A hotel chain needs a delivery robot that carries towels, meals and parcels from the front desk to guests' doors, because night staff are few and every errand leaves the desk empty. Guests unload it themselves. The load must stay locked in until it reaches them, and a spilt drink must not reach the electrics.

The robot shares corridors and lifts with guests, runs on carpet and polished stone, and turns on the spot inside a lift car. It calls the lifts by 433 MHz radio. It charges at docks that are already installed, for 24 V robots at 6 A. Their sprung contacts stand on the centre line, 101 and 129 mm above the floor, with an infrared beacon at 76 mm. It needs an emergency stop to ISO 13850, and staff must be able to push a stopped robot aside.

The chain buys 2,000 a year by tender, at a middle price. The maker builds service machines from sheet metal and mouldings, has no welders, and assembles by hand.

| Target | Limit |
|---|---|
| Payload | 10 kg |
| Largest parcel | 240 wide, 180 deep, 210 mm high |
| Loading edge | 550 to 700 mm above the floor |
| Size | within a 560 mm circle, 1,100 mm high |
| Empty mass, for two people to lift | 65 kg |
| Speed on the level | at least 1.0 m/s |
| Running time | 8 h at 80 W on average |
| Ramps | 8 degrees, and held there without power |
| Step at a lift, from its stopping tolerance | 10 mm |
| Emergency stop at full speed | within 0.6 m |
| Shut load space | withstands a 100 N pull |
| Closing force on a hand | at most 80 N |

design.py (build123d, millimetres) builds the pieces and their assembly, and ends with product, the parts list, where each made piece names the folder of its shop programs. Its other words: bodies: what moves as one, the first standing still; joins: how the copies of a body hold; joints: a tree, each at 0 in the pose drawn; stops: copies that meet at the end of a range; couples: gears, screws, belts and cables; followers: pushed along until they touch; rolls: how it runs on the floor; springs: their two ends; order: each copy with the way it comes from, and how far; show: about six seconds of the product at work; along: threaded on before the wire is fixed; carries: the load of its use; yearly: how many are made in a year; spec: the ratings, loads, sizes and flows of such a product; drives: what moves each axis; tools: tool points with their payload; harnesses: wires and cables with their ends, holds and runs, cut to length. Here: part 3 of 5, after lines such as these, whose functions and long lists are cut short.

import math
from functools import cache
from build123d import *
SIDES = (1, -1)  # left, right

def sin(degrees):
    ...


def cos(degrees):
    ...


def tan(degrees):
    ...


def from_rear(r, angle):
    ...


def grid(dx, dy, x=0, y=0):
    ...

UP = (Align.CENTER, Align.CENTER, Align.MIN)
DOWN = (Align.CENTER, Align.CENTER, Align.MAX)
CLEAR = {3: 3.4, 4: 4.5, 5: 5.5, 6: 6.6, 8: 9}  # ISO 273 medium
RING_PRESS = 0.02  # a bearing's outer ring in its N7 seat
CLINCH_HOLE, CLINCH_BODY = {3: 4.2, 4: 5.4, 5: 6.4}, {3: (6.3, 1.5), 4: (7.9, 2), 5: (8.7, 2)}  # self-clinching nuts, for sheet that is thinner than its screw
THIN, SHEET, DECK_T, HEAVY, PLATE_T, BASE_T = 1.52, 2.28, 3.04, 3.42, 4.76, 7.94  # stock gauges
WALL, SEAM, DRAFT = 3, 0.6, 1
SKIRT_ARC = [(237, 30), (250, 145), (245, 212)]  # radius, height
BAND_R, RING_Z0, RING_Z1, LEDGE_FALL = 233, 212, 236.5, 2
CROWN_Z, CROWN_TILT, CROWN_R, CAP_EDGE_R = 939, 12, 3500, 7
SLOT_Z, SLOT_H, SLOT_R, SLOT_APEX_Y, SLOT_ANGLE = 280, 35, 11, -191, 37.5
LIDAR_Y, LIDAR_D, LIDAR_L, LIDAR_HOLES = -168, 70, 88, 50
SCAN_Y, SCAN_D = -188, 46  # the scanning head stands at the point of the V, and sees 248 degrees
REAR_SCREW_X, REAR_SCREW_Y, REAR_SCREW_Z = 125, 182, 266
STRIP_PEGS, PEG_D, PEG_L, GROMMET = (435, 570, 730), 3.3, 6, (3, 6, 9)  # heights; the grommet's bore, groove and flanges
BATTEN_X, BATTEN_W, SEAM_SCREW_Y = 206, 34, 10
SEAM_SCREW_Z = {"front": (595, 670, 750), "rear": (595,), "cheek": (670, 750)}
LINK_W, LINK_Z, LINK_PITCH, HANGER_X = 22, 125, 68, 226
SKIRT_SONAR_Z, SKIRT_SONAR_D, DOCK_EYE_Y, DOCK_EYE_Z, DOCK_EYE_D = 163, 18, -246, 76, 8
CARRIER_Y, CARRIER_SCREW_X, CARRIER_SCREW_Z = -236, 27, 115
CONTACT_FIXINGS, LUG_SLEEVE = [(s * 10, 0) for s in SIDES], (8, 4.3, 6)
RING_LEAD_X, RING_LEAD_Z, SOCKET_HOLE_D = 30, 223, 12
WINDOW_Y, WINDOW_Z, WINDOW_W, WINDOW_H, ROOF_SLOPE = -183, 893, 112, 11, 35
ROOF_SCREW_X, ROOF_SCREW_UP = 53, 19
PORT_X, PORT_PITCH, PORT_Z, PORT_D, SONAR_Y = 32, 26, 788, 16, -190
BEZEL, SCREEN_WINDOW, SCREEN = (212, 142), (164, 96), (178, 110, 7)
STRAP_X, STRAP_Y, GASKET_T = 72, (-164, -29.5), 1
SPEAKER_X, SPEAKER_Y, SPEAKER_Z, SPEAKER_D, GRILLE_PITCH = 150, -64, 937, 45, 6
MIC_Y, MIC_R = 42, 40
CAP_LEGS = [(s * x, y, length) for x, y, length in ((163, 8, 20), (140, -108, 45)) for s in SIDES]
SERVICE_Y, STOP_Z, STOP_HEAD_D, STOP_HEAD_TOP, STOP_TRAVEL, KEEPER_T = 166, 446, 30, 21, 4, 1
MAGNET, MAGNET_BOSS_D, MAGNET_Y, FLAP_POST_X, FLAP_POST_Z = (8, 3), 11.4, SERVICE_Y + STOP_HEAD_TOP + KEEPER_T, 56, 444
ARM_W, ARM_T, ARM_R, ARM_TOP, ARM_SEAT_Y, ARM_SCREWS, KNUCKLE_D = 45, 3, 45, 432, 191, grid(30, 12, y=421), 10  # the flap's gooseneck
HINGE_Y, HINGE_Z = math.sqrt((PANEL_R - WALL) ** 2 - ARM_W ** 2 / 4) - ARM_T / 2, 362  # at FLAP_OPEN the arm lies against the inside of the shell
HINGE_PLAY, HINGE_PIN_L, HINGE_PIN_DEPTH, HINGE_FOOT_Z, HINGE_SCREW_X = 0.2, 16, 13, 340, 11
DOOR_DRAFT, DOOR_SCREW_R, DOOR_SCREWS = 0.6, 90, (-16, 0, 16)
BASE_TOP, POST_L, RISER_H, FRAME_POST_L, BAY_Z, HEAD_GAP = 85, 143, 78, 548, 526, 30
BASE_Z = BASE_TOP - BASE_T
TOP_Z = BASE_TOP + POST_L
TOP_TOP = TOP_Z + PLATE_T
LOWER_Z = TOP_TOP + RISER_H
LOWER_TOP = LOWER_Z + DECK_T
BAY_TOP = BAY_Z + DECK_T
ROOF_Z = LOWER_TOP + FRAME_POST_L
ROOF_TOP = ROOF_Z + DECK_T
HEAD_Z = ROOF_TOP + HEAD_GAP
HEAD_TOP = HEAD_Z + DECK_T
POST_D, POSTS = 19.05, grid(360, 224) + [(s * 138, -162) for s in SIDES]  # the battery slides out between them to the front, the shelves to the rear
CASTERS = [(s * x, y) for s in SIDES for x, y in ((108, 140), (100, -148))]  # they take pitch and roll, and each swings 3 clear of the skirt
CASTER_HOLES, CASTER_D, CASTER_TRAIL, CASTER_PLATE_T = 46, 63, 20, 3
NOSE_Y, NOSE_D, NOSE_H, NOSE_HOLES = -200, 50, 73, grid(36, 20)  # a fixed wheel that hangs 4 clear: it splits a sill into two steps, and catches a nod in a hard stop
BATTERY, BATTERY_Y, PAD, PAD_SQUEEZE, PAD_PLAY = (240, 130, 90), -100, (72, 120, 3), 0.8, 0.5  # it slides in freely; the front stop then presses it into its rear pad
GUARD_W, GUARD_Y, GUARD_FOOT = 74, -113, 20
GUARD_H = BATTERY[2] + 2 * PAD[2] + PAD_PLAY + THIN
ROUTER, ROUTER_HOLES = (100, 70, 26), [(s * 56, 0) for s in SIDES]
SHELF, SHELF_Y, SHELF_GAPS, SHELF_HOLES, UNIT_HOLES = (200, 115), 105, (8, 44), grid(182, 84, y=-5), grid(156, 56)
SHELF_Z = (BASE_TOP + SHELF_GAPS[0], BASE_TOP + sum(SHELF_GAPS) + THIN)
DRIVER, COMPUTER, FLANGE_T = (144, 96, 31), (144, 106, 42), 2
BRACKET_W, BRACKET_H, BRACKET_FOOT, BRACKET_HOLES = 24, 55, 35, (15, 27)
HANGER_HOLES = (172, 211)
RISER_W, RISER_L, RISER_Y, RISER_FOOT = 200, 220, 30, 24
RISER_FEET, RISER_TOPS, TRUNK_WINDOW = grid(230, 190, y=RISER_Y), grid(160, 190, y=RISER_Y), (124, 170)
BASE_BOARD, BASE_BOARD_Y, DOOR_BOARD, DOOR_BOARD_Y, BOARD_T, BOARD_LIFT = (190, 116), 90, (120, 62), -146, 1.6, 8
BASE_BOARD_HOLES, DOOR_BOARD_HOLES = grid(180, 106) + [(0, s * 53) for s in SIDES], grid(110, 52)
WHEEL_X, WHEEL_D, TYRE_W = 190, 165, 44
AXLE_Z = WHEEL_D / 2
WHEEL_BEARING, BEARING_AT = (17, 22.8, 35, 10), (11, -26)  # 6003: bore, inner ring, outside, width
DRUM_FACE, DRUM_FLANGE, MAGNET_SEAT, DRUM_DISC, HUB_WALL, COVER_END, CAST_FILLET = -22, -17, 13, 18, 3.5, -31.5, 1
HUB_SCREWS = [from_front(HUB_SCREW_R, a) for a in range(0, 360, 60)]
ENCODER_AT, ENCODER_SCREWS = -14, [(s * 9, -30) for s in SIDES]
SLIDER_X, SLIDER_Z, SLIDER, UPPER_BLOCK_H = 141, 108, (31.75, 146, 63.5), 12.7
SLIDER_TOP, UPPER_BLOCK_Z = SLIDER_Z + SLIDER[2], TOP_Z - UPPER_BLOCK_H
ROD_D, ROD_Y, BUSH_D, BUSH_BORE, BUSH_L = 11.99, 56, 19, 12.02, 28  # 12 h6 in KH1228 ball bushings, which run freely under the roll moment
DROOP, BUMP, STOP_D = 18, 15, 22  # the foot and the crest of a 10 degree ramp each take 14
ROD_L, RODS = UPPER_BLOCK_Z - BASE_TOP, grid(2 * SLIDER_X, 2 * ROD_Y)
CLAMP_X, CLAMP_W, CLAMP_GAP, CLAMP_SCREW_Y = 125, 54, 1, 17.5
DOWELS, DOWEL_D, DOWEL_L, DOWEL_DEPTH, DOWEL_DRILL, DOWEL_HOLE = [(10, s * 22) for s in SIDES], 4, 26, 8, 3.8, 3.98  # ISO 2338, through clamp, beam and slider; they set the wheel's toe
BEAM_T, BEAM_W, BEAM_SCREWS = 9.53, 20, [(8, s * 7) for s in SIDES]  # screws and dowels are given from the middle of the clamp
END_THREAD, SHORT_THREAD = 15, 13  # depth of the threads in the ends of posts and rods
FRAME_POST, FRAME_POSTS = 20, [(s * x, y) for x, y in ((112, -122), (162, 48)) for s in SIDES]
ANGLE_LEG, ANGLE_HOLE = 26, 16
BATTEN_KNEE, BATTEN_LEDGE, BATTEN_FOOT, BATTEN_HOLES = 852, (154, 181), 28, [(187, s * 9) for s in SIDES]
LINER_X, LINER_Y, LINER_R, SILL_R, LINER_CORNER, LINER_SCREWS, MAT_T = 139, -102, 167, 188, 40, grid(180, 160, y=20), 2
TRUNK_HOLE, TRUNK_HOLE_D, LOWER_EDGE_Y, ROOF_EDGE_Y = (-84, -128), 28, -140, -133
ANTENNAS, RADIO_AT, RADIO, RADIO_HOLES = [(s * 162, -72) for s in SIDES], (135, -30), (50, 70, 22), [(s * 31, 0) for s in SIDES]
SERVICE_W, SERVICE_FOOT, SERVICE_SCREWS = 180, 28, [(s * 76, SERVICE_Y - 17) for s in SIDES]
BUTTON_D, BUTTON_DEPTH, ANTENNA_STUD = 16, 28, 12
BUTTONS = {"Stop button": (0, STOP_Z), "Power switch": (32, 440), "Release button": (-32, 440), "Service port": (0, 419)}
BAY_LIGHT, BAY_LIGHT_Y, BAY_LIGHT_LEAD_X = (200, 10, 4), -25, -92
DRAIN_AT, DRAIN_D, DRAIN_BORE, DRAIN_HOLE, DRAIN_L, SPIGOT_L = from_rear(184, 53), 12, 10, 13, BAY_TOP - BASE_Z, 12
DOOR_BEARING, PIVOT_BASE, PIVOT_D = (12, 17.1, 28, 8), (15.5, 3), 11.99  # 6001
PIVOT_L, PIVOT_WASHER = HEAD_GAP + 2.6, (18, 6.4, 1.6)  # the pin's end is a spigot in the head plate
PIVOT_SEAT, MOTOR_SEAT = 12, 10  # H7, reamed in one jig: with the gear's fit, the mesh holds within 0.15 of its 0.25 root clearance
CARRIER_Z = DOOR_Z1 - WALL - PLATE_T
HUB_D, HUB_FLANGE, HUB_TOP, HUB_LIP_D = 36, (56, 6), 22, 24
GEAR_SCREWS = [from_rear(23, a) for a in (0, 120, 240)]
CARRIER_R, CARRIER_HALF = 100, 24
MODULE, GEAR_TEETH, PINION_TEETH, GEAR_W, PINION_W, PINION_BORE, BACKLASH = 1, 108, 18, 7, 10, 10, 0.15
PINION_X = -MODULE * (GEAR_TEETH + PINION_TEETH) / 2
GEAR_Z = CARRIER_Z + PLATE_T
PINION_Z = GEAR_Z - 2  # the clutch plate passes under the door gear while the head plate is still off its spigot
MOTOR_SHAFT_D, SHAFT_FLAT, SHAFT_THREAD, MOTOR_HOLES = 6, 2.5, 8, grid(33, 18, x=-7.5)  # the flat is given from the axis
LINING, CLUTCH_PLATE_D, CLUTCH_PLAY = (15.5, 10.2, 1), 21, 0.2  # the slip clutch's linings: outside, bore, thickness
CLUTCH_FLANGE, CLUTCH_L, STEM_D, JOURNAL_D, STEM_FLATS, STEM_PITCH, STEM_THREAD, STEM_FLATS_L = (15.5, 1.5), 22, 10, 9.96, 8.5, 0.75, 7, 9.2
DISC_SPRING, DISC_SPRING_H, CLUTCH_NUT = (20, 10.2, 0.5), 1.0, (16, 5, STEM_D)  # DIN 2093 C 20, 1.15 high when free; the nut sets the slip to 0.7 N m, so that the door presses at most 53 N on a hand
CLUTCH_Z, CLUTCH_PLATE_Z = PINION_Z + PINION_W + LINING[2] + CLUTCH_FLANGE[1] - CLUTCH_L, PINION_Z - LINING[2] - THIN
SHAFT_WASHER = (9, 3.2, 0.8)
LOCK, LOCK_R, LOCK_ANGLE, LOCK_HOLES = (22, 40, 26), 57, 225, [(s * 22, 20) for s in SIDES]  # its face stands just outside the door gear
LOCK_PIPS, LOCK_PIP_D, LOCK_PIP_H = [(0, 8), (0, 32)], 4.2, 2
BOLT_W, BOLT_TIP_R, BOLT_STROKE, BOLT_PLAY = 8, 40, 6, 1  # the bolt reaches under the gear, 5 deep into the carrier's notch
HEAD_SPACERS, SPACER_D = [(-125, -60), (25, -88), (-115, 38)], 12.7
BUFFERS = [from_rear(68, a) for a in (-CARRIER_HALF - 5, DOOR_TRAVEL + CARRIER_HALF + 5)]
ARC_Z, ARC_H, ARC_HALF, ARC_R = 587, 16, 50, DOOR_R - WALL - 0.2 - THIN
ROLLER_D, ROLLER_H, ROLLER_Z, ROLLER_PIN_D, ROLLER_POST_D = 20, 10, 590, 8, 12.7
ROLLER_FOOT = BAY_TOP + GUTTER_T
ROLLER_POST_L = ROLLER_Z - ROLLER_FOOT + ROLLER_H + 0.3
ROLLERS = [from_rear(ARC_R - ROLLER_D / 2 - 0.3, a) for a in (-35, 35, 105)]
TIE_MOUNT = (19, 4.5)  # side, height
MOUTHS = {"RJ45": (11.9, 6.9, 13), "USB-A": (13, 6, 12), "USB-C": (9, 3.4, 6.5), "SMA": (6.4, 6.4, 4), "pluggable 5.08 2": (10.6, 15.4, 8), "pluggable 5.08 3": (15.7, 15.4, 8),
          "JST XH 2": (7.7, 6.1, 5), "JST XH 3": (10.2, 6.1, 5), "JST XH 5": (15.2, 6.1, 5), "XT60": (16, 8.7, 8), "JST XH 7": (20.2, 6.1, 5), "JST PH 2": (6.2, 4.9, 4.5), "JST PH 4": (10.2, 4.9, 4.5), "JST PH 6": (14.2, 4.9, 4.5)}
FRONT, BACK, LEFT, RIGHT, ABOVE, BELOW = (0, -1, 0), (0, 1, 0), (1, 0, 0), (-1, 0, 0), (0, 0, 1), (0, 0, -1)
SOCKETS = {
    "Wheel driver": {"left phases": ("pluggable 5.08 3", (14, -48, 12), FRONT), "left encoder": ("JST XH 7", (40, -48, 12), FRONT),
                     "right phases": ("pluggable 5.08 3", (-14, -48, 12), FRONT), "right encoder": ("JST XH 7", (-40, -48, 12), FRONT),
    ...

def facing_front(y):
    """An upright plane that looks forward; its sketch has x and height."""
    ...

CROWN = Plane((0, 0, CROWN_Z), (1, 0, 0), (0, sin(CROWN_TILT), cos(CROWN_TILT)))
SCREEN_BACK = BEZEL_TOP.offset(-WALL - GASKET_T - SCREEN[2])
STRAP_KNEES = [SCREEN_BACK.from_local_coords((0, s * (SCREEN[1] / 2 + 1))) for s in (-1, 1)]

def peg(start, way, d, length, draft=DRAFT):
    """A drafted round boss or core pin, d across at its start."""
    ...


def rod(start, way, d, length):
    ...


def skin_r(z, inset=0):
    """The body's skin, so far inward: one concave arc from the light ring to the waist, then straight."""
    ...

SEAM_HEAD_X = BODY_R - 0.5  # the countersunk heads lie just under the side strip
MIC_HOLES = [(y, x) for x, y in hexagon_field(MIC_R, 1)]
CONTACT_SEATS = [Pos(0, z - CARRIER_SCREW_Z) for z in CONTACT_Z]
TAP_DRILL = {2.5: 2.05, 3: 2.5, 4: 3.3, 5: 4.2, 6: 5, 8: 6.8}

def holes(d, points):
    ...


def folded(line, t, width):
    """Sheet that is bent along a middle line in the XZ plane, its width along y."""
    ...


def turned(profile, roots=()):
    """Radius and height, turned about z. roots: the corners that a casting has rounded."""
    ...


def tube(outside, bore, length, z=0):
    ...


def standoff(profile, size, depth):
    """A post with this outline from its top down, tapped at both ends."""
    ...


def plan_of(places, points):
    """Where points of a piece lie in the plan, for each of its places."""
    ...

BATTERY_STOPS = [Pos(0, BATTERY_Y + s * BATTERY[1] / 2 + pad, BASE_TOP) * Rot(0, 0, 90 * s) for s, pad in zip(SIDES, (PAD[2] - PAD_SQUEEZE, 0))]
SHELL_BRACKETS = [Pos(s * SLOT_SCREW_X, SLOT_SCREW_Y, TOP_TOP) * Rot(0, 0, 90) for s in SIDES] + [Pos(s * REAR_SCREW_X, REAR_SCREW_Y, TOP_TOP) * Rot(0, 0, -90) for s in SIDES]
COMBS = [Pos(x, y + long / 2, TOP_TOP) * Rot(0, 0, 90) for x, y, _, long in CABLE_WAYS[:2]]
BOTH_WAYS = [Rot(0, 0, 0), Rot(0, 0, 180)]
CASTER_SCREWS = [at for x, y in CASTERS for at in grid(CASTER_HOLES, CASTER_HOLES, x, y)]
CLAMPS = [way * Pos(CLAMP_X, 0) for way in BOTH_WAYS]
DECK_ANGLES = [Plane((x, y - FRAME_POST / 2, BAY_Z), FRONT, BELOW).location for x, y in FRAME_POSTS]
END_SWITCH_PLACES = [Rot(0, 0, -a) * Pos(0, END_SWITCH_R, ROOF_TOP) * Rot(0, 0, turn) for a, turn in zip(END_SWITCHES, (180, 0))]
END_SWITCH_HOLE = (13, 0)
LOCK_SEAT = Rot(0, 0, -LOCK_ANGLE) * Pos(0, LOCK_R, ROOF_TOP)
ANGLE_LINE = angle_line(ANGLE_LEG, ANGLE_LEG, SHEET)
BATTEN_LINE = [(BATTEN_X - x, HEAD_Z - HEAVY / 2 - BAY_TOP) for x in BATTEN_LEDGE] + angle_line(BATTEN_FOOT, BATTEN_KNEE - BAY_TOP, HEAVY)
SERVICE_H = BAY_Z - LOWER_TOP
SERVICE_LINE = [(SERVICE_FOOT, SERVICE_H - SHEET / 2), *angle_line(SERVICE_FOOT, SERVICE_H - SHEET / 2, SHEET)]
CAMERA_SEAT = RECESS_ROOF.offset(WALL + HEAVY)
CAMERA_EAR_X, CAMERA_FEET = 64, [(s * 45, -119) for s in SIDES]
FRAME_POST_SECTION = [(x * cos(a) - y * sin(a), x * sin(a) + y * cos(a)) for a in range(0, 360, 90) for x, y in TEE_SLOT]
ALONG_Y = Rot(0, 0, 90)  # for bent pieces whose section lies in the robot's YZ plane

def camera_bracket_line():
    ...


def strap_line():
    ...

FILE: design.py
def make_frame_post():
    """20 x 20 slot profile."""
    with BuildPart() as post:
        with BuildSketch():
            Polygon(*FRAME_POST_SECTION, align=None)
            Circle(TAP_DRILL[5] / 2, mode=Mode.SUBTRACT)
        extrude(amount=FRAME_POST_L)
        add([rod((0, 0, 0), ABOVE, 5, END_THREAD), rod((0, 0, FRAME_POST_L), BELOW, 5, END_THREAD)], mode=Mode.SUBTRACT)
        add(rod((0, -10, BAY_Z - ANGLE_HOLE - LOWER_TOP), BACK, CLEAR[5], FRAME_POST), mode=Mode.SUBTRACT)
    return post.part


def make_deck_angle():
    with BuildPart() as angle:
        add(folded(ANGLE_LINE, SHEET, FRAME_POST))
        add([rod((ANGLE_HOLE, 0, 0), ABOVE, CLINCH_HOLE[5], SHEET), rod((0, 0, ANGLE_HOLE), LEFT, CLINCH_HOLE[5], SHEET)], mode=Mode.SUBTRACT)
    return angle.part


def make_batten():
    """Backs a side seam, and takes the screws of the three shells that meet there. Its top reaches in over the door and carries the head plate."""
    with BuildPart() as batten:
        add(folded(BATTEN_LINE, HEAVY, BATTEN_W))
        extrude(holes(CLEAR[4], [(BATTEN_X - x, y) for x, y in BATTEN_HOLES]), HEAVY, mode=Mode.SUBTRACT)
        heights = {z for row in SEAM_SCREW_Z.values() for z in row}
        add([rod((0, s * SEAM_SCREW_Y, z - BAY_TOP), LEFT, 3, HEAVY) for s in SIDES for z in heights], mode=Mode.SUBTRACT)
        add([rod((0, 0, z - BAY_TOP), LEFT, CLEAR[5], HEAVY) for z in STRIP_PEGS[1:]], mode=Mode.SUBTRACT)
        x, y, _ = CAP_LEGS[0]
        add([rod((BATTEN_X - x, s * y, HEAD_Z - BAY_TOP), BELOW, CLEAR[4], HEAVY) for s in SIDES], mode=Mode.SUBTRACT)
    return batten.part


def make_service_panel():
    """A channel from deck to deck: it takes a blow on the stop button, and props the bay under its sill."""
    with BuildPart() as panel:
        add(folded(SERVICE_LINE, SHEET, SERVICE_W))
        add([rod((SERVICE_Y - y, x, z), ABOVE, d, SHEET) for x, y in SERVICE_SCREWS for z, d in ((0, CLEAR[4]), (SERVICE_H - SHEET, CLINCH_HOLE[4]))], mode=Mode.SUBTRACT)
        add([rod((0, x, z - LOWER_TOP), LEFT, BUTTON_D + 0.3, SHEET) for x, z in BUTTONS.values()], mode=Mode.SUBTRACT)
        add([rod((0, s * HINGE_SCREW_X, HINGE_FOOT_Z - LOWER_TOP), LEFT, CLINCH_HOLE[4], SHEET) for s in SIDES], mode=Mode.SUBTRACT)
        with BuildSketch(Plane.YZ):  # the flap's arm reaches through
            with Locations((0, HINGE_Z - LOWER_TOP - 6)):
                RectangleRounded(ARM_W + 4, ARM_R + 2, 2, align=(Align.CENTER, Align.MIN))
        extrude(amount=SHEET, mode=Mode.SUBTRACT)
    return panel.part


def make_camera_bracket():
    seat = Plane(ALONG_Y.inverse() * CAMERA_SEAT.location)
    with BuildPart() as bracket:
        add(folded(camera_bracket_line(), HEAVY, 140))
        add([rod((y, x, ROOF_TOP), ABOVE, CLEAR[4], HEAVY) for x, y in CAMERA_FEET], mode=Mode.SUBTRACT)
        with BuildSketch(seat):
            RectangleRounded(WINDOW_W + 1, 21, 3)
            add(holes(3, [(s * x, y) for s in SIDES for x, y in ((CAMERA_EAR_X, 0), (ROOF_SCREW_X, -ROOF_SCREW_UP))]))
            with Locations(*[(s * 70, -ROOF_SCREW_UP - 5) for s in SIDES]):
                Rectangle(17, 17, rotation=45)
        extrude(amount=-HEAVY, mode=Mode.SUBTRACT)
    return bracket.part


def make_screen_strap():
    with BuildPart() as strap:
        add(folded(strap_line(), THIN, 12))
        add([rod((y, 0, knee.Z), BELOW, CLEAR[3], THIN) for y, knee in zip(STRAP_Y, STRAP_KNEES)], mode=Mode.SUBTRACT)
    return strap.part


GASKET_FREE = 1.5  # self-adhesive foam; the straps squeeze the screen's gasket by a third


def make_screen_gasket():
    with BuildPart() as gasket:
        with BuildSketch():
            RectangleRounded(*SCREEN[:2], 3)
            RectangleRounded(SCREEN_WINDOW[0] + 4, SCREEN_WINDOW[1] + 4, 2, mode=Mode.SUBTRACT)
        extrude(amount=GASKET_FREE)
    return gasket.part


def make_microphone_gasket():
    with BuildPart() as gasket:
        with BuildSketch():
            Circle(MIC_R + 6)
            add(holes(4.5, MIC_HOLES), mode=Mode.SUBTRACT)
        extrude(amount=GASKET_FREE)
    return gasket.part


# ---------------------------------------------------------------- door drive

def gear_outline(teeth, turn=0):
    """20 degree involute teeth; the first stands on +x."""
    pitch = MODULE * teeth / 2
    base, root, tip = pitch * cos(20), pitch - 1.25 * MODULE, pitch + MODULE
    involute = lambda r: math.sqrt(max(r * r / base ** 2 - 1, 0)) - math.acos(min(base / r, 1))
    half = lambda r: math.degrees((math.pi * MODULE / 2 - BACKLASH) / (2 * pitch) + involute(pitch) - involute(r))
    start = max(base, root)
    with BuildSketch() as outline:
        edges = []
        for k in range(teeth):
            point = lambda r, way, ahead=0: Vector(r, 0).rotate(Axis.Z, turn + 360 * (k + ahead) / teeth + way * half(r))
            for way in SIDES:
                edges.append(Edge.make_three_point_arc(*[point(r, way) for r in (start, (start + tip) / 2, tip)]))
                if start > root:
                    edges.append(Edge.make_line(point(root, way), point(start, way)))
            edges += [Edge.make_line(point(tip, -1), point(tip, 1)), Edge.make_line(point(root, 1), point(root, -1, 1))]
        add(Face(Wire(edges)))
    return outline.sketch


def make_door_gear():
    rim = MODULE * (GEAR_TEETH / 2 - 4)
    with BuildPart() as gear:
        extrude(gear_outline(GEAR_TEETH, 180 / GEAR_TEETH), GEAR_W, dir=ABOVE)
        add(peg((0, 0, WALL), ABOVE, 2 * rim, GEAR_W, 3), mode=Mode.SUBTRACT)
        with BuildSketch():
            Circle(HUB_D / 2 + 0.05)
            add(holes(CLEAR[4], GEAR_SCREWS))
        extrude(amount=WALL, mode=Mode.SUBTRACT)
    return gear.part


def make_pinion():
    """Rides on the clutch hub, and is driven by the linings on its two faces."""
    with BuildPart() as pinion:
        extrude(gear_outline(PINION_TEETH), PINION_W, dir=ABOVE)
        Hole(PINION_BORE / 2)
    return pinion.part


def shaft_section(play=0):
    """The door motor's shaft, with its flat."""
    with BuildSketch() as section:
        Circle((MOTOR_SHAFT_D - play) / 2)
        with Locations((play / 2 - SHAFT_FLAT, 0)):
            Rectangle(MOTOR_SHAFT_D, MOTOR_SHAFT_D, align=(Align.MAX, Align.CENTER), mode=Mode.SUBTRACT)
    return section.sketch


CLUTCH_SEAT = CLUTCH_L - CLUTCH_FLANGE[1]
CLUTCH_PROFILE = [(STEM_D / 2 - 0.6, 0), (STEM_D / 2, 0.6), (STEM_D / 2, CLUTCH_SEAT), (CLUTCH_FLANGE[0] / 2, CLUTCH_SEAT), (CLUTCH_FLANGE[0] / 2, CLUTCH_L)]
CLUTCH_MOUTH_D = MOTOR_SHAFT_D + 1


def make_clutch_hub():
    """Sits on the flat of the motor's shaft. Its stem carries pinion and linings; two flats turn the clutch plate, so that no slip reaches spring and nut."""
    with BuildPart() as hub:
        add(turned([(0, 0), *CLUTCH_PROFILE, (CLUTCH_MOUTH_D / 2, CLUTCH_L), (0, CLUTCH_L - CLUTCH_MOUTH_D / 2)]))
        add(Pos(0, 0, STEM_FLATS_L) * tube(STEM_D + 1, JOURNAL_D, CLUTCH_SEAT - STEM_FLATS_L), mode=Mode.SUBTRACT)
        extrude(shaft_section(), CLUTCH_L, mode=Mode.SUBTRACT)
        with Locations(*[(0, s * (STEM_FLATS + STEM_D) / 2) for s in SIDES]):
            Box(STEM_D, STEM_D, STEM_FLATS_L, align=UP, mode=Mode.SUBTRACT)
    return hub.part


def make_clutch_lining():
    return tube(*LINING)


def make_clutch_plate():
    with BuildPart() as plate:
        Cylinder(CLUTCH_PLATE_D / 2, THIN, align=UP)
        with BuildSketch():
            Circle((PINION_BORE + CLUTCH_PLAY) / 2)
            Rectangle(CLUTCH_PLATE_D, STEM_FLATS + CLUTCH_PLAY, mode=Mode.INTERSECT)
        extrude(amount=THIN, mode=Mode.SUBTRACT)
    return plate.part


def make_clutch_spring():
    outside, bore, t = DISC_SPRING
    return turned([(bore / 2, 0), (outside / 2, DISC_SPRING_H - t), (outside / 2, DISC_SPRING_H), (bore / 2, t)])


PIVOT_PROFILE = [(PIVOT_D / 2 - 0.5, PIVOT_L), (PIVOT_D / 2, PIVOT_L - 0.5), (PIVOT_D / 2, PIVOT_BASE[1]), (PIVOT_BASE[0] / 2, PIVOT_BASE[1]), (PIVOT_BASE[0] / 2, 0)]
BEARINGS_TOP = PIVOT_BASE[1] + 2 * DOOR_BEARING[3]
PIVOT_SLEEVE = (15.875, 12.275, HEAD_GAP - BEARINGS_TOP)


def make_pivot_pin():
    return standoff(PIVOT_PROFILE, 6, SHORT_THREAD)


def make_pivot_sleeve():
    return tube(*PIVOT_SLEEVE)


HUB_SEAT, HUB_BORE_R = CARRIER_Z - ROOF_TOP, (DOOR_BEARING[2] - RING_PRESS) / 2
HUB_LOWER = [(HUB_D / 2, PIVOT_BASE[1]), (HUB_D / 2, HUB_SEAT - HUB_FLANGE[1]), (HUB_FLANGE[0] / 2, HUB_SEAT - HUB_FLANGE[1])]
HUB_UPPER = [(HUB_D / 2 - 0.5, HUB_TOP), (HUB_D / 2, HUB_TOP - 0.5), (HUB_D / 2, HUB_SEAT), (HUB_FLANGE[0] / 2, HUB_SEAT)]
HUB_BORE = [(HUB_BORE_R + 0.5, PIVOT_BASE[1]), (HUB_BORE_R, PIVOT_BASE[1] + 0.5), (HUB_BORE_R, BEARINGS_TOP), (HUB_LIP_D / 2, BEARINGS_TOP), (HUB_LIP_D / 2, HUB_TOP)]


def make_door_hub():
    with BuildPart() as hub:
        add(turned(HUB_LOWER + HUB_UPPER[::-1] + HUB_BORE[::-1]))
        extrude(holes(4, GEAR_SCREWS), HUB_TOP, mode=Mode.SUBTRACT)
    return hub.part


def make_door_carrier():
    with BuildPart() as carrier:
        with BuildSketch() as outline:
            Polygon((0, 0), from_rear(150, CARRIER_HALF), from_rear(150, -CARRIER_HALF), align=None)
            Circle(CARRIER_R, mode=Mode.INTERSECT)
            Circle(45)
            fillet([v for v in outline.vertices() if v.Y > 1], 4)
            Circle(HUB_D / 2 + 0.15, mode=Mode.SUBTRACT)
            with Locations(Rot(0, 0, -LOCK_ANGLE) * Pos(0, BOLT_TIP_R - 2 * BOLT_PLAY)):  # the lock's bolt falls in here when the door is shut
                RectangleRounded(BOLT_W + 2 * BOLT_PLAY, 2 * BOLT_STROKE, 2 * BOLT_PLAY, align=(Align.CENTER, Align.MIN), mode=Mode.SUBTRACT)
            add(holes(CLEAR[4], GEAR_SCREWS), mode=Mode.SUBTRACT)
            add(holes(4, [from_rear(DOOR_SCREW_R, a) for a in DOOR_SCREWS]), mode=Mode.SUBTRACT)
        extrude(amount=PLATE_T)
    return carrier.part


def make_door_arc():
    with BuildPart() as arc:
        with BuildSketch(Plane.XZ):
            with Locations((ARC_R + THIN / 2, ARC_H / 2)):
                Rectangle(THIN, ARC_H)
        revolve(axis=Axis.Z, revolution_arc=2 * ARC_HALF)
    return arc.part


def make_head_spacer():
    return standoff([(SPACER_D / 2, HEAD_GAP), (SPACER_D / 2, 0)], 5, SHORT_THREAD)


ROLLER_POST_PROFILE = [(ROLLER_PIN_D / 2 - 0.45, ROLLER_POST_L), (ROLLER_PIN_D / 2 - 0.05, ROLLER_POST_L - 0.4), (ROLLER_PIN_D / 2 - 0.05, ROLLER_Z - ROLLER_FOOT), (ROLLER_POST_D / 2, ROLLER_Z - ROLLER_FOOT)]


def make_roller_post():
    return standoff([*ROLLER_POST_PROFILE, (ROLLER_POST_D / 2, 0)], 4, SHORT_THREAD)


def make_roller():
    """Cored from below to an even wall."""
    r, bore = ROLLER_D / 2, ROLLER_PIN_D / 2 + 0.05
    return turned([(bore, 0), (bore + 2, 0), (bore + 2.2, ROLLER_H - 2.5), (r - 2.1, ROLLER_H - 2.5), (r - 1.9, 0), (r, 0), (r - 0.1, ROLLER_H - 0.5), (r - 0.6, ROLLER_H), (bore + 0.1, ROLLER_H)])


# ---------------------------------------------------------------- bought units

def pin_row(out):
    return LEFT if out[2] else Vector(out).cross(Vector(ABOVE))


def sockets(unit, wall=0):
    """The mouths of a unit's sockets, to be cut from it; with a wall, their housings."""
    return [Plane(at, pin_row(out), out) * Solid.make_box(w + 2 * wall, h + 2 * wall, deep + 2 * wall, Plane((-w / 2 - wall, -h / 2 - wall, -deep - 2 * wall)))
            for plug, at, out in SOCKETS[unit].values() for w, h, deep in [MOUTHS[plug]]]


def flanged_case(unit, size, screws, fins=0):
    with BuildPart() as case:
        Box(*size, align=UP)
        fillet(case.edges().filter_by(Axis.Y).group_by(Axis.Z)[-1], 2)
        with BuildSketch():
            Rectangle(size[0] + 22, size[1] - 16)
            add(holes(CLEAR[3], screws), mode=Mode.SUBTRACT)
        extrude(amount=FLANGE_T)
        if fins:
            with Locations((0, 0, size[2])), GridLocations(10, 0, fins, 1):
                Box(6, size[1], 6, align=DOWN, mode=Mode.SUBTRACT)
        add(sockets(unit), mode=Mode.SUBTRACT)
    return case.part


def make_wheel_driver():
    _, (x, y, z), out = SOCKETS["Wheel driver"]["power"]
    with BuildPart() as driver:
        add(flanged_case("Wheel driver", DRIVER, UNIT_HOLES, 13))
        add([rod((x + s * 3.6, y - MOUTHS["XT60"][2], z), out, 4.2, 7.5) for s in SIDES])  # the XT60's pins
    return driver.part


def make_lift_radio():
    with BuildPart() as radio:
        add(flanged_case("Lift radio", RADIO, RADIO_HOLES))
        add(peg((10, -20, RADIO[2]), ABOVE, 10, 105, -DRAFT))
    return radio.part


def make_battery():
    with BuildPart() as battery:
        Box(*BATTERY, align=UP)
        fillet(battery.edges(), 4)
        with BuildSketch(Plane.XY.offset(BRACKET_H + 5)):  # its pull strap
            with Locations((0, -BATTERY[1] / 2)):
                RectangleRounded(110, 40, 15)
                RectangleRounded(107, 37, 13.5, mode=Mode.SUBTRACT)
        extrude(amount=20)
    return battery.part


def make_lidar():
    base, top = SLOT_Z - 15 - TOP_TOP - PLATE_T, SLOT_Z + 15 - TOP_TOP - PLATE_T
    with BuildPart() as lidar:
        with BuildSketch():
            RectangleRounded(LIDAR_D, LIDAR_L, 6)
        extrude(amount=top)
        with Locations((0, SCAN_Y - LIDAR_Y, base)):
            Box(LIDAR_D, SCAN_D + 6, top, align=UP, mode=Mode.SUBTRACT)
            Cylinder(SCAN_D / 2, top - base, align=UP)
        fillet(lidar.edges().group_by(Axis.Z)[-1], 2)
        extrude(holes(3, grid(LIDAR_HOLES, LIDAR_HOLES)), 7, mode=Mode.SUBTRACT)
        add(sockets("Lidar"), mode=Mode.SUBTRACT)
    return lidar.part


CAMERA_EAR_T = 3


def make_depth_camera():
    with BuildPart() as camera:
        Box(WINDOW_W + 2, 24, 23, align=UP)
        with BuildSketch():
            SlotCenterToCenter(2 * CAMERA_EAR_X, 10)
            add(holes(CLEAR[3], [(s * CAMERA_EAR_X, 0) for s in SIDES]), mode=Mode.SUBTRACT)
        extrude(amount=CAMERA_EAR_T)
        with BuildSketch():
            RectangleRounded(WINDOW_W, 20, 3)
        extrude(amount=0.4 - HEAVY)
        add(sockets("Depth camera"), mode=Mode.SUBTRACT)
    return camera.part


def make_touchscreen():
    with BuildPart() as screen:
        with BuildSketch():
            RectangleRounded(*SCREEN[:2], 3)
        extrude(amount=SCREEN[2])
        Box(120, 70, 13, align=DOWN)
        add(sockets("Touchscreen"), mode=Mode.SUBTRACT)
    return screen.part


def make_microphone_array():
    with BuildPart() as array:
        Cylinder(MIC_R + 6, BOARD_T, align=DOWN)
        with Locations((0, -20)):
            Box(24, 24, 8.5, align=DOWN)
        add(sockets("Microphone array"), mode=Mode.SUBTRACT)
    return array.part


def make_speaker():
    r = SPEAKER_D / 2
    return turned([(0, -4), (8, -5), (r - 3, 0), (r, 0), (r, -2.5), (12, -9), (12, -16), (0, -16)])


def make_fascia_sonar():
    """A sender and a receiver on one small board."""
    with BuildPart() as sonar:
        with BuildSketch(Plane.XZ):
            Rectangle(45, 19)
            Circle(CLEAR[3] / 2, mode=Mode.SUBTRACT)
        extrude(amount=-BOARD_T)
        add([rod((s * PORT_PITCH / 2, 0, 0), FRONT, PORT_D, 12.5) for s in SIDES])
        add([rod((s * PORT_PITCH / 2, -11.5, 0), FRONT, PORT_D - 3, 2) for s in SIDES], mode=Mode.SUBTRACT)
        with Locations((-PORT_PITCH / 2, 4, 0)):
            Box(12.5, 8, 7)
        add(sockets("Fascia sonar"), mode=Mode.SUBTRACT)
    return sonar.part


def make_skirt_sonar():
    with BuildPart() as sonar:
        add([rod((0, 0, 0), BACK, SKIRT_SONAR_D - 0.1, 18), peg((0, 0, 0), FRONT, SKIRT_SONAR_D + 4, 2, -40)])
        add(rod((0, -1.5, 0), FRONT, 14, 1), mode=Mode.SUBTRACT)
        add(sockets("Skirt sonar"), mode=Mode.SUBTRACT)
    return sonar.part


def make_dock_receiver():
    with BuildPart() as receiver:
        add(rod((0, 0, 0), BACK, DOCK_EYE_D - 0.1, 10))
        fillet(receiver.edges().sort_by(Axis.Y)[0], 1)
    return receiver.part


def make_light_strip():
    with BuildPart() as strip:
        add(tube(2 * BAND_R + 4, 2 * BAND_R + 0.1, 12, RING_LEAD_Z - 6))
        split(bisect_by=facing_front(-8))
        add(sockets("Light strip", 0.7))
        add(sockets("Light strip"), mode=Mode.SUBTRACT)
    return strip.part


def make_bay_light():
    with BuildPart() as light:
        Box(*BAY_LIGHT, align=DOWN)
        add(sockets("Bay light", 0.7))
        add(sockets("Bay light"), mode=Mode.SUBTRACT)
    return light.part


def make_antenna():
    return turned([(0, 4 - ANTENNA_STUD), (3.2, 4 - ANTENNA_STUD), (3.2, -ANTENNA_STUD), (4, -ANTENNA_STUD), (4, 0), (8, 0), (8, 8), (5.5, 14), (4.5, 108), (3, 110), (0, 110)])


def make_door_motor():
    """Worm gearbox, motor and encoder; the output axis is z."""
    with BuildPart() as motor:
        with Locations((-8, 0)):
            Box(46, 32, 22, align=UP)
        add([rod((-31, 0, 12.5), RIGHT, 24.4, 34), rod((0, 0, 0), BELOW, MOTOR_SEAT - 0.03, 2)])
        with Locations((-73, 0, 12.5)):
            Box(17, 26, 18)
        extrude(holes(3, MOTOR_HOLES), 7, mode=Mode.SUBTRACT)
        add([rod((0, 0, 12), BELOW, MOTOR_SHAFT_D + 0.03, 15), rod((0, 0, 4), ABOVE, 12, 8), *sockets("Door motor")], mode=Mode.SUBTRACT)
    return motor.part


def make_door_motor_shaft():
    tip, flat, play = CLUTCH_Z - HEAD_TOP, CLUTCH_L + 2 * CLUTCH_PLAY, 0.02
    with BuildPart() as shaft:
        add([rod((0, 0, 5), BELOW, MOTOR_SHAFT_D - play, 5 - tip - flat), rod((0, 0, 4.05), ABOVE, 11.8, 7.9)])
        extrude(Pos(0, 0, tip) * shaft_section(play), flat)
        add(rod((0, 0, tip), ABOVE, 3, SHAFT_THREAD), mode=Mode.SUBTRACT)
    return shaft.part


BOLT_GUIDE, PLUNGER_D, PLUNGER_L = 16, 12, 14


def make_door_lock():
    """A solenoid in a steel frame with two ears and two locating pips; y runs outward from its face."""
    with BuildPart() as lock:
        Box(*LOCK, align=(Align.CENTER, Align.MIN, Align.MIN))
        with BuildSketch():
            SlotArc(Edge.make_line(*LOCK_HOLES), 12)
            add(holes(CLEAR[4], LOCK_HOLES), mode=Mode.SUBTRACT)
        extrude(amount=FLANGE_T)
        extrude(holes(LOCK_PIP_D, LOCK_PIPS), LOCK_PIP_H, dir=BELOW)
        chamfer(lock.edges().group_by(Axis.Z)[0], 0.6)
        with Locations((0, 0, LOCK[2] / 2)):
            Box(BOLT_W + 0.1, 2 * BOLT_GUIDE, BOLT_W + 0.1, mode=Mode.SUBTRACT)
        add(rod((0, BOLT_GUIDE, LOCK[2] / 2), BACK, PLUNGER_D + 0.1, PLUNGER_L + BOLT_STROKE), mode=Mode.SUBTRACT)
    return lock.part


def make_door_lock_bolt():
    with BuildPart() as bolt:
        add(rod((0, BOLT_GUIDE, LOCK[2] / 2), BACK, PLUNGER_D, PLUNGER_L))
        with Locations((0, BOLT_GUIDE, LOCK[2] / 2)):
            Box(BOLT_W, BOLT_GUIDE + LOCK_R - BOLT_TIP_R, BOLT_W, align=(Align.CENTER, Align.MAX, Align.CENTER))
    return bolt.part


def make_end_switch():
    with BuildPart() as switch:
        Box(12, 12, CARRIER_Z - ROOF_TOP - 2, align=UP)
        with Locations((12, 0)):
            Box(14, 12, 7, align=UP)
        extrude(holes(CLEAR[3], [END_SWITCH_HOLE]), 7, mode=Mode.SUBTRACT)
    return switch.part


def make_tie_mount():
    side, height = TIE_MOUNT
    with BuildPart() as mount:
        Box(side, side, 1.5, align=UP)
        Box(9, 4, height, align=UP)
        with Locations((0, 0, 1.5)):
            Box(5, side, 1.7, align=UP, mode=Mode.SUBTRACT)
    return mount.part


def make_trunk_grommet():
    r = TRUNK_HOLE_D / 2
    return turned([(r - 3, -2), (r, -2), (r + 0.8, 0), (r, 0), (r, DECK_T), (r + 2.5, DECK_T), (r + 2, DECK_T + 2), (r - 3, DECK_T + 2)])


def make_strip_grommet():
    bore, groove, flange = (d / 2 for d in GROMMET)
    return turned([(bore, 0), (flange, 0), (flange, -1), (groove, -1), (groove, -WALL), (flange, -WALL), (flange, -WALL - 0.9), (bore, -WALL - 0.9)])


def clinch_nut(size):
    (across, height), shank = CLINCH_BODY[size], CLINCH_HOLE[size] / 2
    return turned([(size / 2, -0.9), (shank, -0.9), (shank, 0), (across / 2, 0), (across / 2, height), (size / 2, height)])


def make_buffer():
    return turned([(0, -5), (2, -5), (2, 0), (5, 0), (5, 18), (0, 18)])


def panel_button(head):
    """A 16 mm panel body under this head."""
    return turned([(0, -BUTTON_DEPTH), (7.5, -BUTTON_DEPTH), (7.5, -12), (BUTTON_D / 2, -12), (BUTTON_D / 2, 0), (9.5, 0), (9, 2), *head])


def make_stop_button():
    floor = -2 - STOP_TRAVEL
    return panel_button([(7, 2), (7, 7), (5.05, 7), (5.05, 0), (6.05, 0), (6.05, floor), (0, floor)])


def make_stop_button_head():
    r = STOP_HEAD_D / 2
    return turned([(0, -2), (6, -2), (6, 0), (5, 0), (5, 12), (r, 13), (r, STOP_HEAD_TOP - 1), (r - 1, STOP_HEAD_TOP), (0, STOP_HEAD_TOP)])


def make_service_port():
    with BuildPart() as port:
        add(panel_button([(0, 2)]))
        with Locations((0, 0, 2), (0, 0, -BUTTON_DEPTH)):
            Box(*MOUTHS["USB-C"][:2], 2 * MOUTHS["USB-C"][2], mode=Mode.SUBTRACT)
    return port.part


def hexagon(across_flats, height, bore, stud=0, depth=None):
    """A nut, or a spacer with a stud under it."""
    with BuildPart() as part:
        with BuildSketch():
            RegularPolygon(across_flats / 2, 6, major_radius=False)
        extrude(amount=height)
        add(rod((0, 0, height), BELOW, bore, depth or height), mode=Mode.SUBTRACT)
        if stud:
            Cylinder(bore / 2, stud, align=DOWN)
    return part.part


HEADS = {"ISO7380": {2.5: (4.7, 1.3, 1.5), 3: (5.7, 1.65, 2), 4: (7.6, 2.2, 2.5), 5: (9.5, 2.75, 3), 6: (10.5, 3.3, 4)}, "ISO4762": {5: (8.5, 5, 4), 6: (10, 6, 5), 8: (13, 8, 6)},
         "ISO10642": {3: (6.72, 1.86, 2), 6: (13.44, 3.72, 4)}, "TAPPING": {2.9: (5.5, 2.4, 2)}}  # across, high, key


@cache
def screw(name):
    standard, size = name.split()
    d, length = map(float, size.lstrip("M").split("x"))
    across, high, key = HEADS[standard][d]
    r = across / 2
    head = {"ISO7380": [(d / 2, 0), (r, 0), (r, 0.15 * high), (0.9 * r, 0.4 * high), (0.42 * r + 0.3, high)], "ISO4762": [(d / 2, 0), (r, 0), (r, 0.9 * high), (0.9 * r, high)],
            "TAPPING": [(d / 2, 0), (r, 0), (r, 0.55 * high), (0.65 * r, high)], "ISO10642": [(d / 2, -high), (r, 0)]}[standard]
    tip = [(0.1 * d, -length), (d / 2, 0.8 * d - length)] if standard == "TAPPING" else [(0.38 * d, -length), (d / 2, 0.12 * d - length)]
    top = head[-1][1]
    with BuildPart() as part:
        add(turned([(0, -length), *tip, *head, (0, top)]))
        with BuildSketch(Plane.XY.offset(top)):
            RegularPolygon(key / 2, 6, major_radius=False)
        extrude(amount=-0.35 * d, mode=Mode.SUBTRACT)
    return part.part


# ---------------------------------------------------------------- where each copy stands

def at_level(points, z, way=ABOVE):
    """Places at these points of the plan; a screw's head looks along way."""
    return [Plane((x, y, z), LEFT, way).location for x, y in points]


def looking(point, way):
    return Plane(point, z_dir=way).location


def within(outer, inner):
    return [a * b for a in outer for b in inner]


HERE = [Location()]
WHEELS = within(BOTH_WAYS, [Plane((WHEEL_X, 0, AXLE_Z), BACK, LEFT).location])
SLIDERS = [(s * SLIDER_X, 0) for s in SIDES]
SKIRT_INSIDE = facing_front(CARRIER_Y).location * Pos(0, CARRIER_SCREW_Z)

CONTACTS = within([SKIRT_INSIDE], CONTACT_SEATS)
MIC_SEAT = CROWN.offset(-CROWN_R).location * Rot(-math.degrees(MIC_Y / cos(CROWN_TILT) / CROWN_R), 0, 0) * Pos(0, 0, CROWN_R - WALL - GASKET_FREE)
BOARD_SEATS = at_level(plan_of([Pos(0, BASE_BOARD_Y)], BASE_BOARD_HOLES), TOP_TOP) + at_level(plan_of([Pos(0, DOOR_BOARD_Y)], DOOR_BOARD_HOLES), BAY_TOP)
BUTTON_SEATS = {name: Plane((x, SERVICE_Y, z), RIGHT, BACK).location for name, (x, z) in BUTTONS.items()}
SHELVES = [Pos(0, SHELF_Y, z) for z in SHELF_Z]
TIE_MOUNTS = [Plane(*frame).location for frame in (  # foot, the bundle's way, up
    ((44, 4, BASE_TOP), RIGHT, ABOVE), ((-44, 4, BASE_TOP), LEFT, ABOVE), ((86, -98, TOP_TOP), BACK, ABOVE), ((86, -15, TOP_TOP), BACK, ABOVE), ((-22, -85, TOP_TOP), BACK, ABOVE),
    ((42, SERVICE_Y - SHEET, 368), BELOW, FRONT), ((-88, -112, ROOF_TOP), BACK, ABOVE), ((-20, -76, ROOF_TOP), LEFT, ABOVE), ((-92, 25, ROOF_TOP), BACK, ABOVE),
    *[((0, LINER_Y - (z - BAY_TOP) * tan(DRAFT), z), (0, -sin(DRAFT), cos(DRAFT)), (0, -cos(DRAFT), -sin(DRAFT))) for z in (630, 750)],
    ((92, 50, LOWER_TOP), LEFT, ABOVE), ((-98, -75, HEAD_TOP), BACK, ABOVE))]
GUARD_TOP, LIDAR_Z = BASE_TOP + GUARD_H, TOP_TOP + PLATE_T
ROUTER_SEAT = Pos(0, GUARD_Y, GUARD_TOP + CLINCH_BODY[3][1])  # on top of its nuts
HANGERS = within(BOTH_WAYS, [Plane((HANGER_X, 0, TOP_Z), RIGHT, BELOW).location])


def nuts_in(name, frames, seats):
    """Each nut as the copy that carries it, and its place."""
    return [(f"{name}-{k}", frame * seat) for k, frame in frames for seat in seats]


ONCE = [(1, Location())]
CLINCH_NUTS = {
    3: nuts_in("Shelf", enumerate(SHELVES, 1), at_level(UNIT_HOLES, 0, BELOW))
    + nuts_in("Battery guard", ONCE, at_level(plan_of([ROUTER_SEAT], ROUTER_HOLES), GUARD_TOP))
    + nuts_in("Roof deck", ONCE, at_level(plan_of(END_SWITCH_PLACES, [END_SWITCH_HOLE]), ROOF_Z, BELOW)),
    4: nuts_in("Hanger", enumerate(HANGERS, 1), [Pos(HANGER_X - x, 0, SHEET) for x in HANGER_HOLES] + [looking((SHEET, 0, TOP_Z - LINK_Z + s * LINK_PITCH / 2), LEFT) for s in SIDES])
    + nuts_in("Bracket", enumerate(SHELL_BRACKETS[:2], 3), [looking((SHEET, 0, SLOT_Z - TOP_TOP), LEFT)])
    + nuts_in("Lower deck", ONCE, at_level(SERVICE_SCREWS, LOWER_Z, BELOW))
    + nuts_in("Service panel", ONCE, at_level(SERVICE_SCREWS, BAY_Z - SHEET, BELOW) + [looking((s * HINGE_SCREW_X, SERVICE_Y - SHEET, HINGE_FOOT_Z), FRONT) for s in SIDES])
    + nuts_in("Bay deck", ONCE, at_level(plan_of(BOTH_WAYS, BATTEN_HOLES), BAY_Z, BELOW))
    + nuts_in("Roof deck", ONCE, at_level(CAMERA_FEET + BUFFERS + plan_of([LOCK_SEAT], LOCK_HOLES), ROOF_Z, BELOW)),
    5: nuts_in("Riser", ONCE, at_level(RISER_TOPS, LOWER_Z - SHEET, BELOW))
    + nuts_in("Deck angle", enumerate(DECK_ANGLES, 1), [Pos(ANGLE_HOLE, 0, SHEET), looking((SHEET, 0, ANGLE_HOLE), LEFT)]),
}


def seam_screws(shell, way):
    return [looking((s * SEAM_HEAD_X, way * SEAM_SCREW_Y, z), (s, 0, 0)) for s in SIDES for z in SEAM_SCREW_Z[shell]]


PLACES = {
    "Bottom plate": [Pos(0, 0, BASE_Z)],
    "Top plate": [Pos(0, 0, TOP_Z)],
    "Chassis post": at_level(POSTS, BASE_TOP),
    "Caster plate": at_level(CASTERS, 0),
    "Caster fork": at_level(CASTERS, 0),
    "Caster wheel": at_level(CASTERS, 0),
    "Nose fork": [Pos(0, NOSE_Y)],
    "Nose wheel": [Pos(0, NOSE_Y)],
    "Guide rod": at_level(RODS, BASE_TOP),
    "Droop ring": at_level(RODS, BASE_TOP),
    "Bump stop": at_level(RODS, SLIDER_TOP + BUMP),
    "Spring": at_level(RODS, SLIDER_TOP),
    "Upper block": at_level(SLIDERS, UPPER_BLOCK_Z),
    "Slider": within(BOTH_WAYS, [Pos(SLIDER_X, 0, SLIDER_Z)]),
    "Guide bush": within(at_level(RODS, 0), [Pos(0, 0, SLIDER_Z), Pos(0, 0, SLIDER_TOP - BUSH_L)]),
    "Axle beam": [Pos(CLAMP_X, 0, SLIDER_Z), Pos(-CLAMP_X, 0, SLIDER_Z + BEAM_T) * Rot(0, 180, 0)],
    "Axle clamp": within(CLAMPS, [Pos(0, 0, SLIDER_Z) * Rot(180, 0, 0), Pos(0, 0, 2 * AXLE_Z - SLIDER_Z)]),
    "Clamp dowel": within(CLAMPS, at_level(DOWELS, SLIDER_Z + BEAM_T + DOWEL_DEPTH - DOWEL_L)),
    "Axle": WHEELS,
    "Stator": WHEELS,
    "Stator key": WHEELS,
    "Magnet ring": WHEELS,
    "Wheel brake": WHEELS,
    "Brake disc": WHEELS,
    "Encoder head": WHEELS,
    "Encoder ring": WHEELS,
    "Wheel bearing inner": within(WHEELS, [Pos(0, 0, z) for z in BEARING_AT]),
    "Wheel bearing outer": within(WHEELS, [Pos(0, 0, z) for z in BEARING_AT]),
    "Shaft seal": WHEELS,
    "Lead grommet": WHEELS,
    "Drum": WHEELS,
    "Hub cover": WHEELS,
    "Tyre": WHEELS,
    "Battery pad": at_level([(s * 38, BATTERY_Y) for s in SIDES], BASE_TOP) + [Pos(0, GUARD_Y, BASE_TOP + PAD[2] + BATTERY[2]) * ALONG_Y]
    + [Plane((0, BATTERY_Y + BATTERY[1] / 2, BASE_TOP + PAD[2] + BATTERY[2] / 2), ABOVE, BACK).location],
    "Battery": [Pos(0, BATTERY_Y, BASE_TOP + PAD[2])],
    "Battery guard": [Pos(0, GUARD_Y, BASE_TOP)],
    "Bracket": BATTERY_STOPS + SHELL_BRACKETS,
    "Router": [ROUTER_SEAT],
    "Short spacer": at_level(plan_of(SHELVES[:1], SHELF_HOLES), BASE_TOP),
    "Long spacer": within(SHELVES[:1], at_level(SHELF_HOLES, THIN)),
    "Shelf": SHELVES,
    "Wheel driver": [SHELVES[0] * Pos(0, 0, THIN)],
    "Computer": [SHELVES[1] * Pos(0, 0, THIN)],
    "Hanger": HANGERS,
    "Lidar plate": [Pos(0, LIDAR_Y, TOP_TOP)],
    "Lidar": [Pos(0, LIDAR_Y, LIDAR_Z)],
    "Board spacer": BOARD_SEATS,
    "Base board": [Pos(0, BASE_BOARD_Y, TOP_TOP + BOARD_LIFT)],
    "Door board": [Pos(0, DOOR_BOARD_Y, BAY_TOP + BOARD_LIFT)],
    "Tie mount": TIE_MOUNTS,
    "Cable comb": COMBS,
    "Riser": [Pos(0, RISER_Y, TOP_TOP)],
    "Lower deck": [Pos(0, 0, LOWER_Z)],
    "Frame post": at_level(FRAME_POSTS, LOWER_TOP),
    "Deck angle": DECK_ANGLES,
    "Bay deck": [Pos(0, 0, BAY_Z)],
    "Trunk grommet": [Pos(*TRUNK_HOLE, BAY_Z)],
    "Roof deck": [Pos(0, 0, ROOF_Z)],
    "Head plate": [Pos(0, 0, HEAD_Z)],
    "Head spacer": at_level(HEAD_SPACERS, ROOF_TOP),
    "Batten": within(BOTH_WAYS, [Plane((BATTEN_X, 0, BAY_TOP), RIGHT, ABOVE).location]),
    "Service panel": [Plane((0, SERVICE_Y, LOWER_TOP), FRONT, ABOVE).location],
    "Stop button": [BUTTON_SEATS["Stop button"]],
    "Stop button head": [BUTTON_SEATS["Stop button"]],
    "Magnet keeper": [BUTTON_SEATS["Stop button"] * Pos(0, 0, STOP_HEAD_TOP)],
    "Power switch": [BUTTON_SEATS["Power switch"]],
    "Release button": [BUTTON_SEATS["Release button"]],
    "Service port": [BUTTON_SEATS["Service port"]],
    "Panel nut": within(BUTTON_SEATS.values(), [Pos(0, 0, -SHEET - 3)]),
    "Lift radio": [Pos(*RADIO_AT, LOWER_TOP)],
    "Antenna": at_level(ANTENNAS, BAY_TOP),
    "Antenna nut": at_level(ANTENNAS, BAY_Z, BELOW),
    "Liner": HERE,
    "Mat": [Pos(0, 0, BAY_TOP + WALL)],
    "Bay light": [Pos(0, BAY_LIGHT_Y, ROOF_Z)],
    "Gutter": [Pos(0, 0, BAY_TOP)],
    "Drain tube": [Pos(*DRAIN_AT, BASE_Z)],
    "Post washer": at_level(ROLLERS[2:], BAY_TOP),
    "Roller post": at_level(ROLLERS, ROLLER_FOOT),
    "Roller": at_level(ROLLERS, ROLLER_Z),
    "Roller washer": at_level(ROLLERS, ROLLER_FOOT + ROLLER_POST_L),
    "Pivot pin": [Pos(0, 0, ROOF_TOP)],
    "Pivot sleeve": [Pos(0, 0, ROOF_TOP + BEARINGS_TOP)],
    "Pivot washer": [Pos(0, 0, HEAD_TOP)],
    "Door bearing inner": [Pos(0, 0, ROOF_TOP + PIVOT_BASE[1] + k * DOOR_BEARING[3]) for k in (1, 0)],
    "Door bearing outer": [Pos(0, 0, ROOF_TOP + PIVOT_BASE[1] + k * DOOR_BEARING[3]) for k in (1, 0)],
    "Door hub": [Pos(0, 0, ROOF_TOP)],
    "Door carrier": [Pos(0, 0, CARRIER_Z)],
    "Door gear": [Pos(0, 0, GEAR_Z)],
    "Pinion": [Pos(PINION_X, 0, PINION_Z)],
    "Clutch hub": [Pos(PINION_X, 0, CLUTCH_Z)],
    "Clutch lining": [Pos(PINION_X, 0, z) for z in (PINION_Z + PINION_W, PINION_Z - LINING[2])],
    "Clutch plate": [Pos(PINION_X, 0, CLUTCH_PLATE_Z)],
    "Clutch spring": [Pos(PINION_X, 0, CLUTCH_PLATE_Z - DISC_SPRING_H)],
    "Clutch nut": [Pos(PINION_X, 0, CLUTCH_PLATE_Z - DISC_SPRING_H - CLUTCH_NUT[1])],
    "Shaft washer": [Pos(PINION_X, 0, CLUTCH_Z - SHAFT_WASHER[2])],
    "Door lock": [LOCK_SEAT],
    "Door lock bolt": [LOCK_SEAT],
    "Door motor": [Pos(PINION_X, 0, HEAD_TOP)],
    "Door motor shaft": [Pos(PINION_X, 0, HEAD_TOP)],
    "End switch": END_SWITCH_PLACES,
    "Buffer": at_level(BUFFERS, ROOF_TOP),
    "Door": HERE,
    "Door arc": [Pos(0, 0, ARC_Z) * Rot(0, 0, 90 - ARC_HALF)],
    "Camera bracket": [ALONG_Y],
    "Depth camera": [CAMERA_SEAT.location],
    "Skirt": BOTH_WAYS,
    "Light strip": BOTH_WAYS,
    "Diffuser": BOTH_WAYS,
    "Skirt sonar": within(BOTH_WAYS, [Pos(0, -SKIRT_ARC[1][0], SKIRT_SONAR_Z)]),
    "Dock receiver": [Pos(0, DOCK_EYE_Y, DOCK_EYE_Z)],
    "Contact carrier": [SKIRT_INSIDE],
    "Charging contact": CONTACTS,
    "Lug sleeve": within(CONTACTS, [Pos(0, 0, -LUG_SLEEVE[2])]),
    "Rear blank": [BOTH_WAYS[1] * SKIRT_INSIDE],
    "Seam link": BOTH_WAYS,
    "Front shell": HERE,
    "Rear shell": HERE,
    "Shell insert": [looking((s * REAR_SCREW_X, REAR_SCREW_Y, REAR_SCREW_Z), FRONT) for s in SIDES],
    "Left cheek": HERE,
    "Right cheek": HERE,
    "Side strip": BOTH_WAYS,
    "Strip grommet": within(BOTH_WAYS, [looking((skin_r(z), 0, z), LEFT) for z in STRIP_PEGS]),
    "Stop surround": HERE,
    "Flap": HERE,
    "Flap magnet": [looking((0, MAGNET_Y, STOP_Z), BACK)],
    "Flap arm": [Pos(0, HINGE_Y, HINGE_Z)],
    "Hinge bracket": [Plane((0, SERVICE_Y, HINGE_FOOT_Z), RIGHT, BACK).location],
    "Hinge pin": [looking((s * (ARM_W / 2 - HINGE_PIN_DEPTH), HINGE_Y, HINGE_Z), (s, 0, 0)) for s in SIDES],
    "Fascia": HERE,
    "Fascia sonar": [Pos(s * PORT_X, SONAR_Y, PORT_Z) for s in SIDES],
    "Cap": HERE,
    "Cap insert": [looking((x, y, HEAD_TOP + length), BELOW) for x, y, length in CAP_LEGS],
    "Short cap leg": [looking((x, y, HEAD_TOP + length), BELOW) for x, y, length in CAP_LEGS[:2]],
    "Long cap leg": [looking((x, y, HEAD_TOP + length), BELOW) for x, y, length in CAP_LEGS[2:]],
    "Screen gasket": [SCREEN_BACK.offset(SCREEN[2]).location],
    "Touchscreen": [SCREEN_BACK.location],
    "Screen strap": [Pos(s * STRAP_X, 0) * ALONG_Y for s in SIDES],
    "Speaker": at_level([(s * SPEAKER_X, SPEAKER_Y) for s in SIDES], SPEAKER_Z),
    "Microphone gasket": [MIC_SEAT],
    "Microphone array": [MIC_SEAT],
    "Clinch nut M3": [place for _, place in CLINCH_NUTS[3]],
    "Clinch nut M4": [place for _, place in CLINCH_NUTS[4]],
    "Clinch nut M5": [place for _, place in CLINCH_NUTS[5]],
    "Caster screw": at_level(CASTER_SCREWS, BASE_Z - CASTER_PLATE_T, BELOW),
    "Nose screw": within([Pos(0, NOSE_Y)], at_level(NOSE_HOLES, BASE_Z - CASTER_PLATE_T, BELOW)),
    "Bottom screw": at_level(POSTS + RODS, BASE_Z, BELOW),
    "Top screw": at_level(POSTS + SLIDERS, TOP_TOP),
    "Rod screw": at_level(RODS, TOP_Z),
    "Beam screw": within(CLAMPS, at_level(BEAM_SCREWS, SLIDER_TOP)),
    "Clamp screw": at_level(grid(2 * CLAMP_X, 2 * CLAMP_SCREW_Y), 2 * AXLE_Z - SLIDER_Z, BELOW),
    "Hub screw": within(WHEELS, at_level(HUB_SCREWS, DRUM_FACE - HUB_WALL, BELOW)),
    "Encoder screw": within(WHEELS, at_level(ENCODER_SCREWS, ENCODER_AT - 1.2, BELOW)),
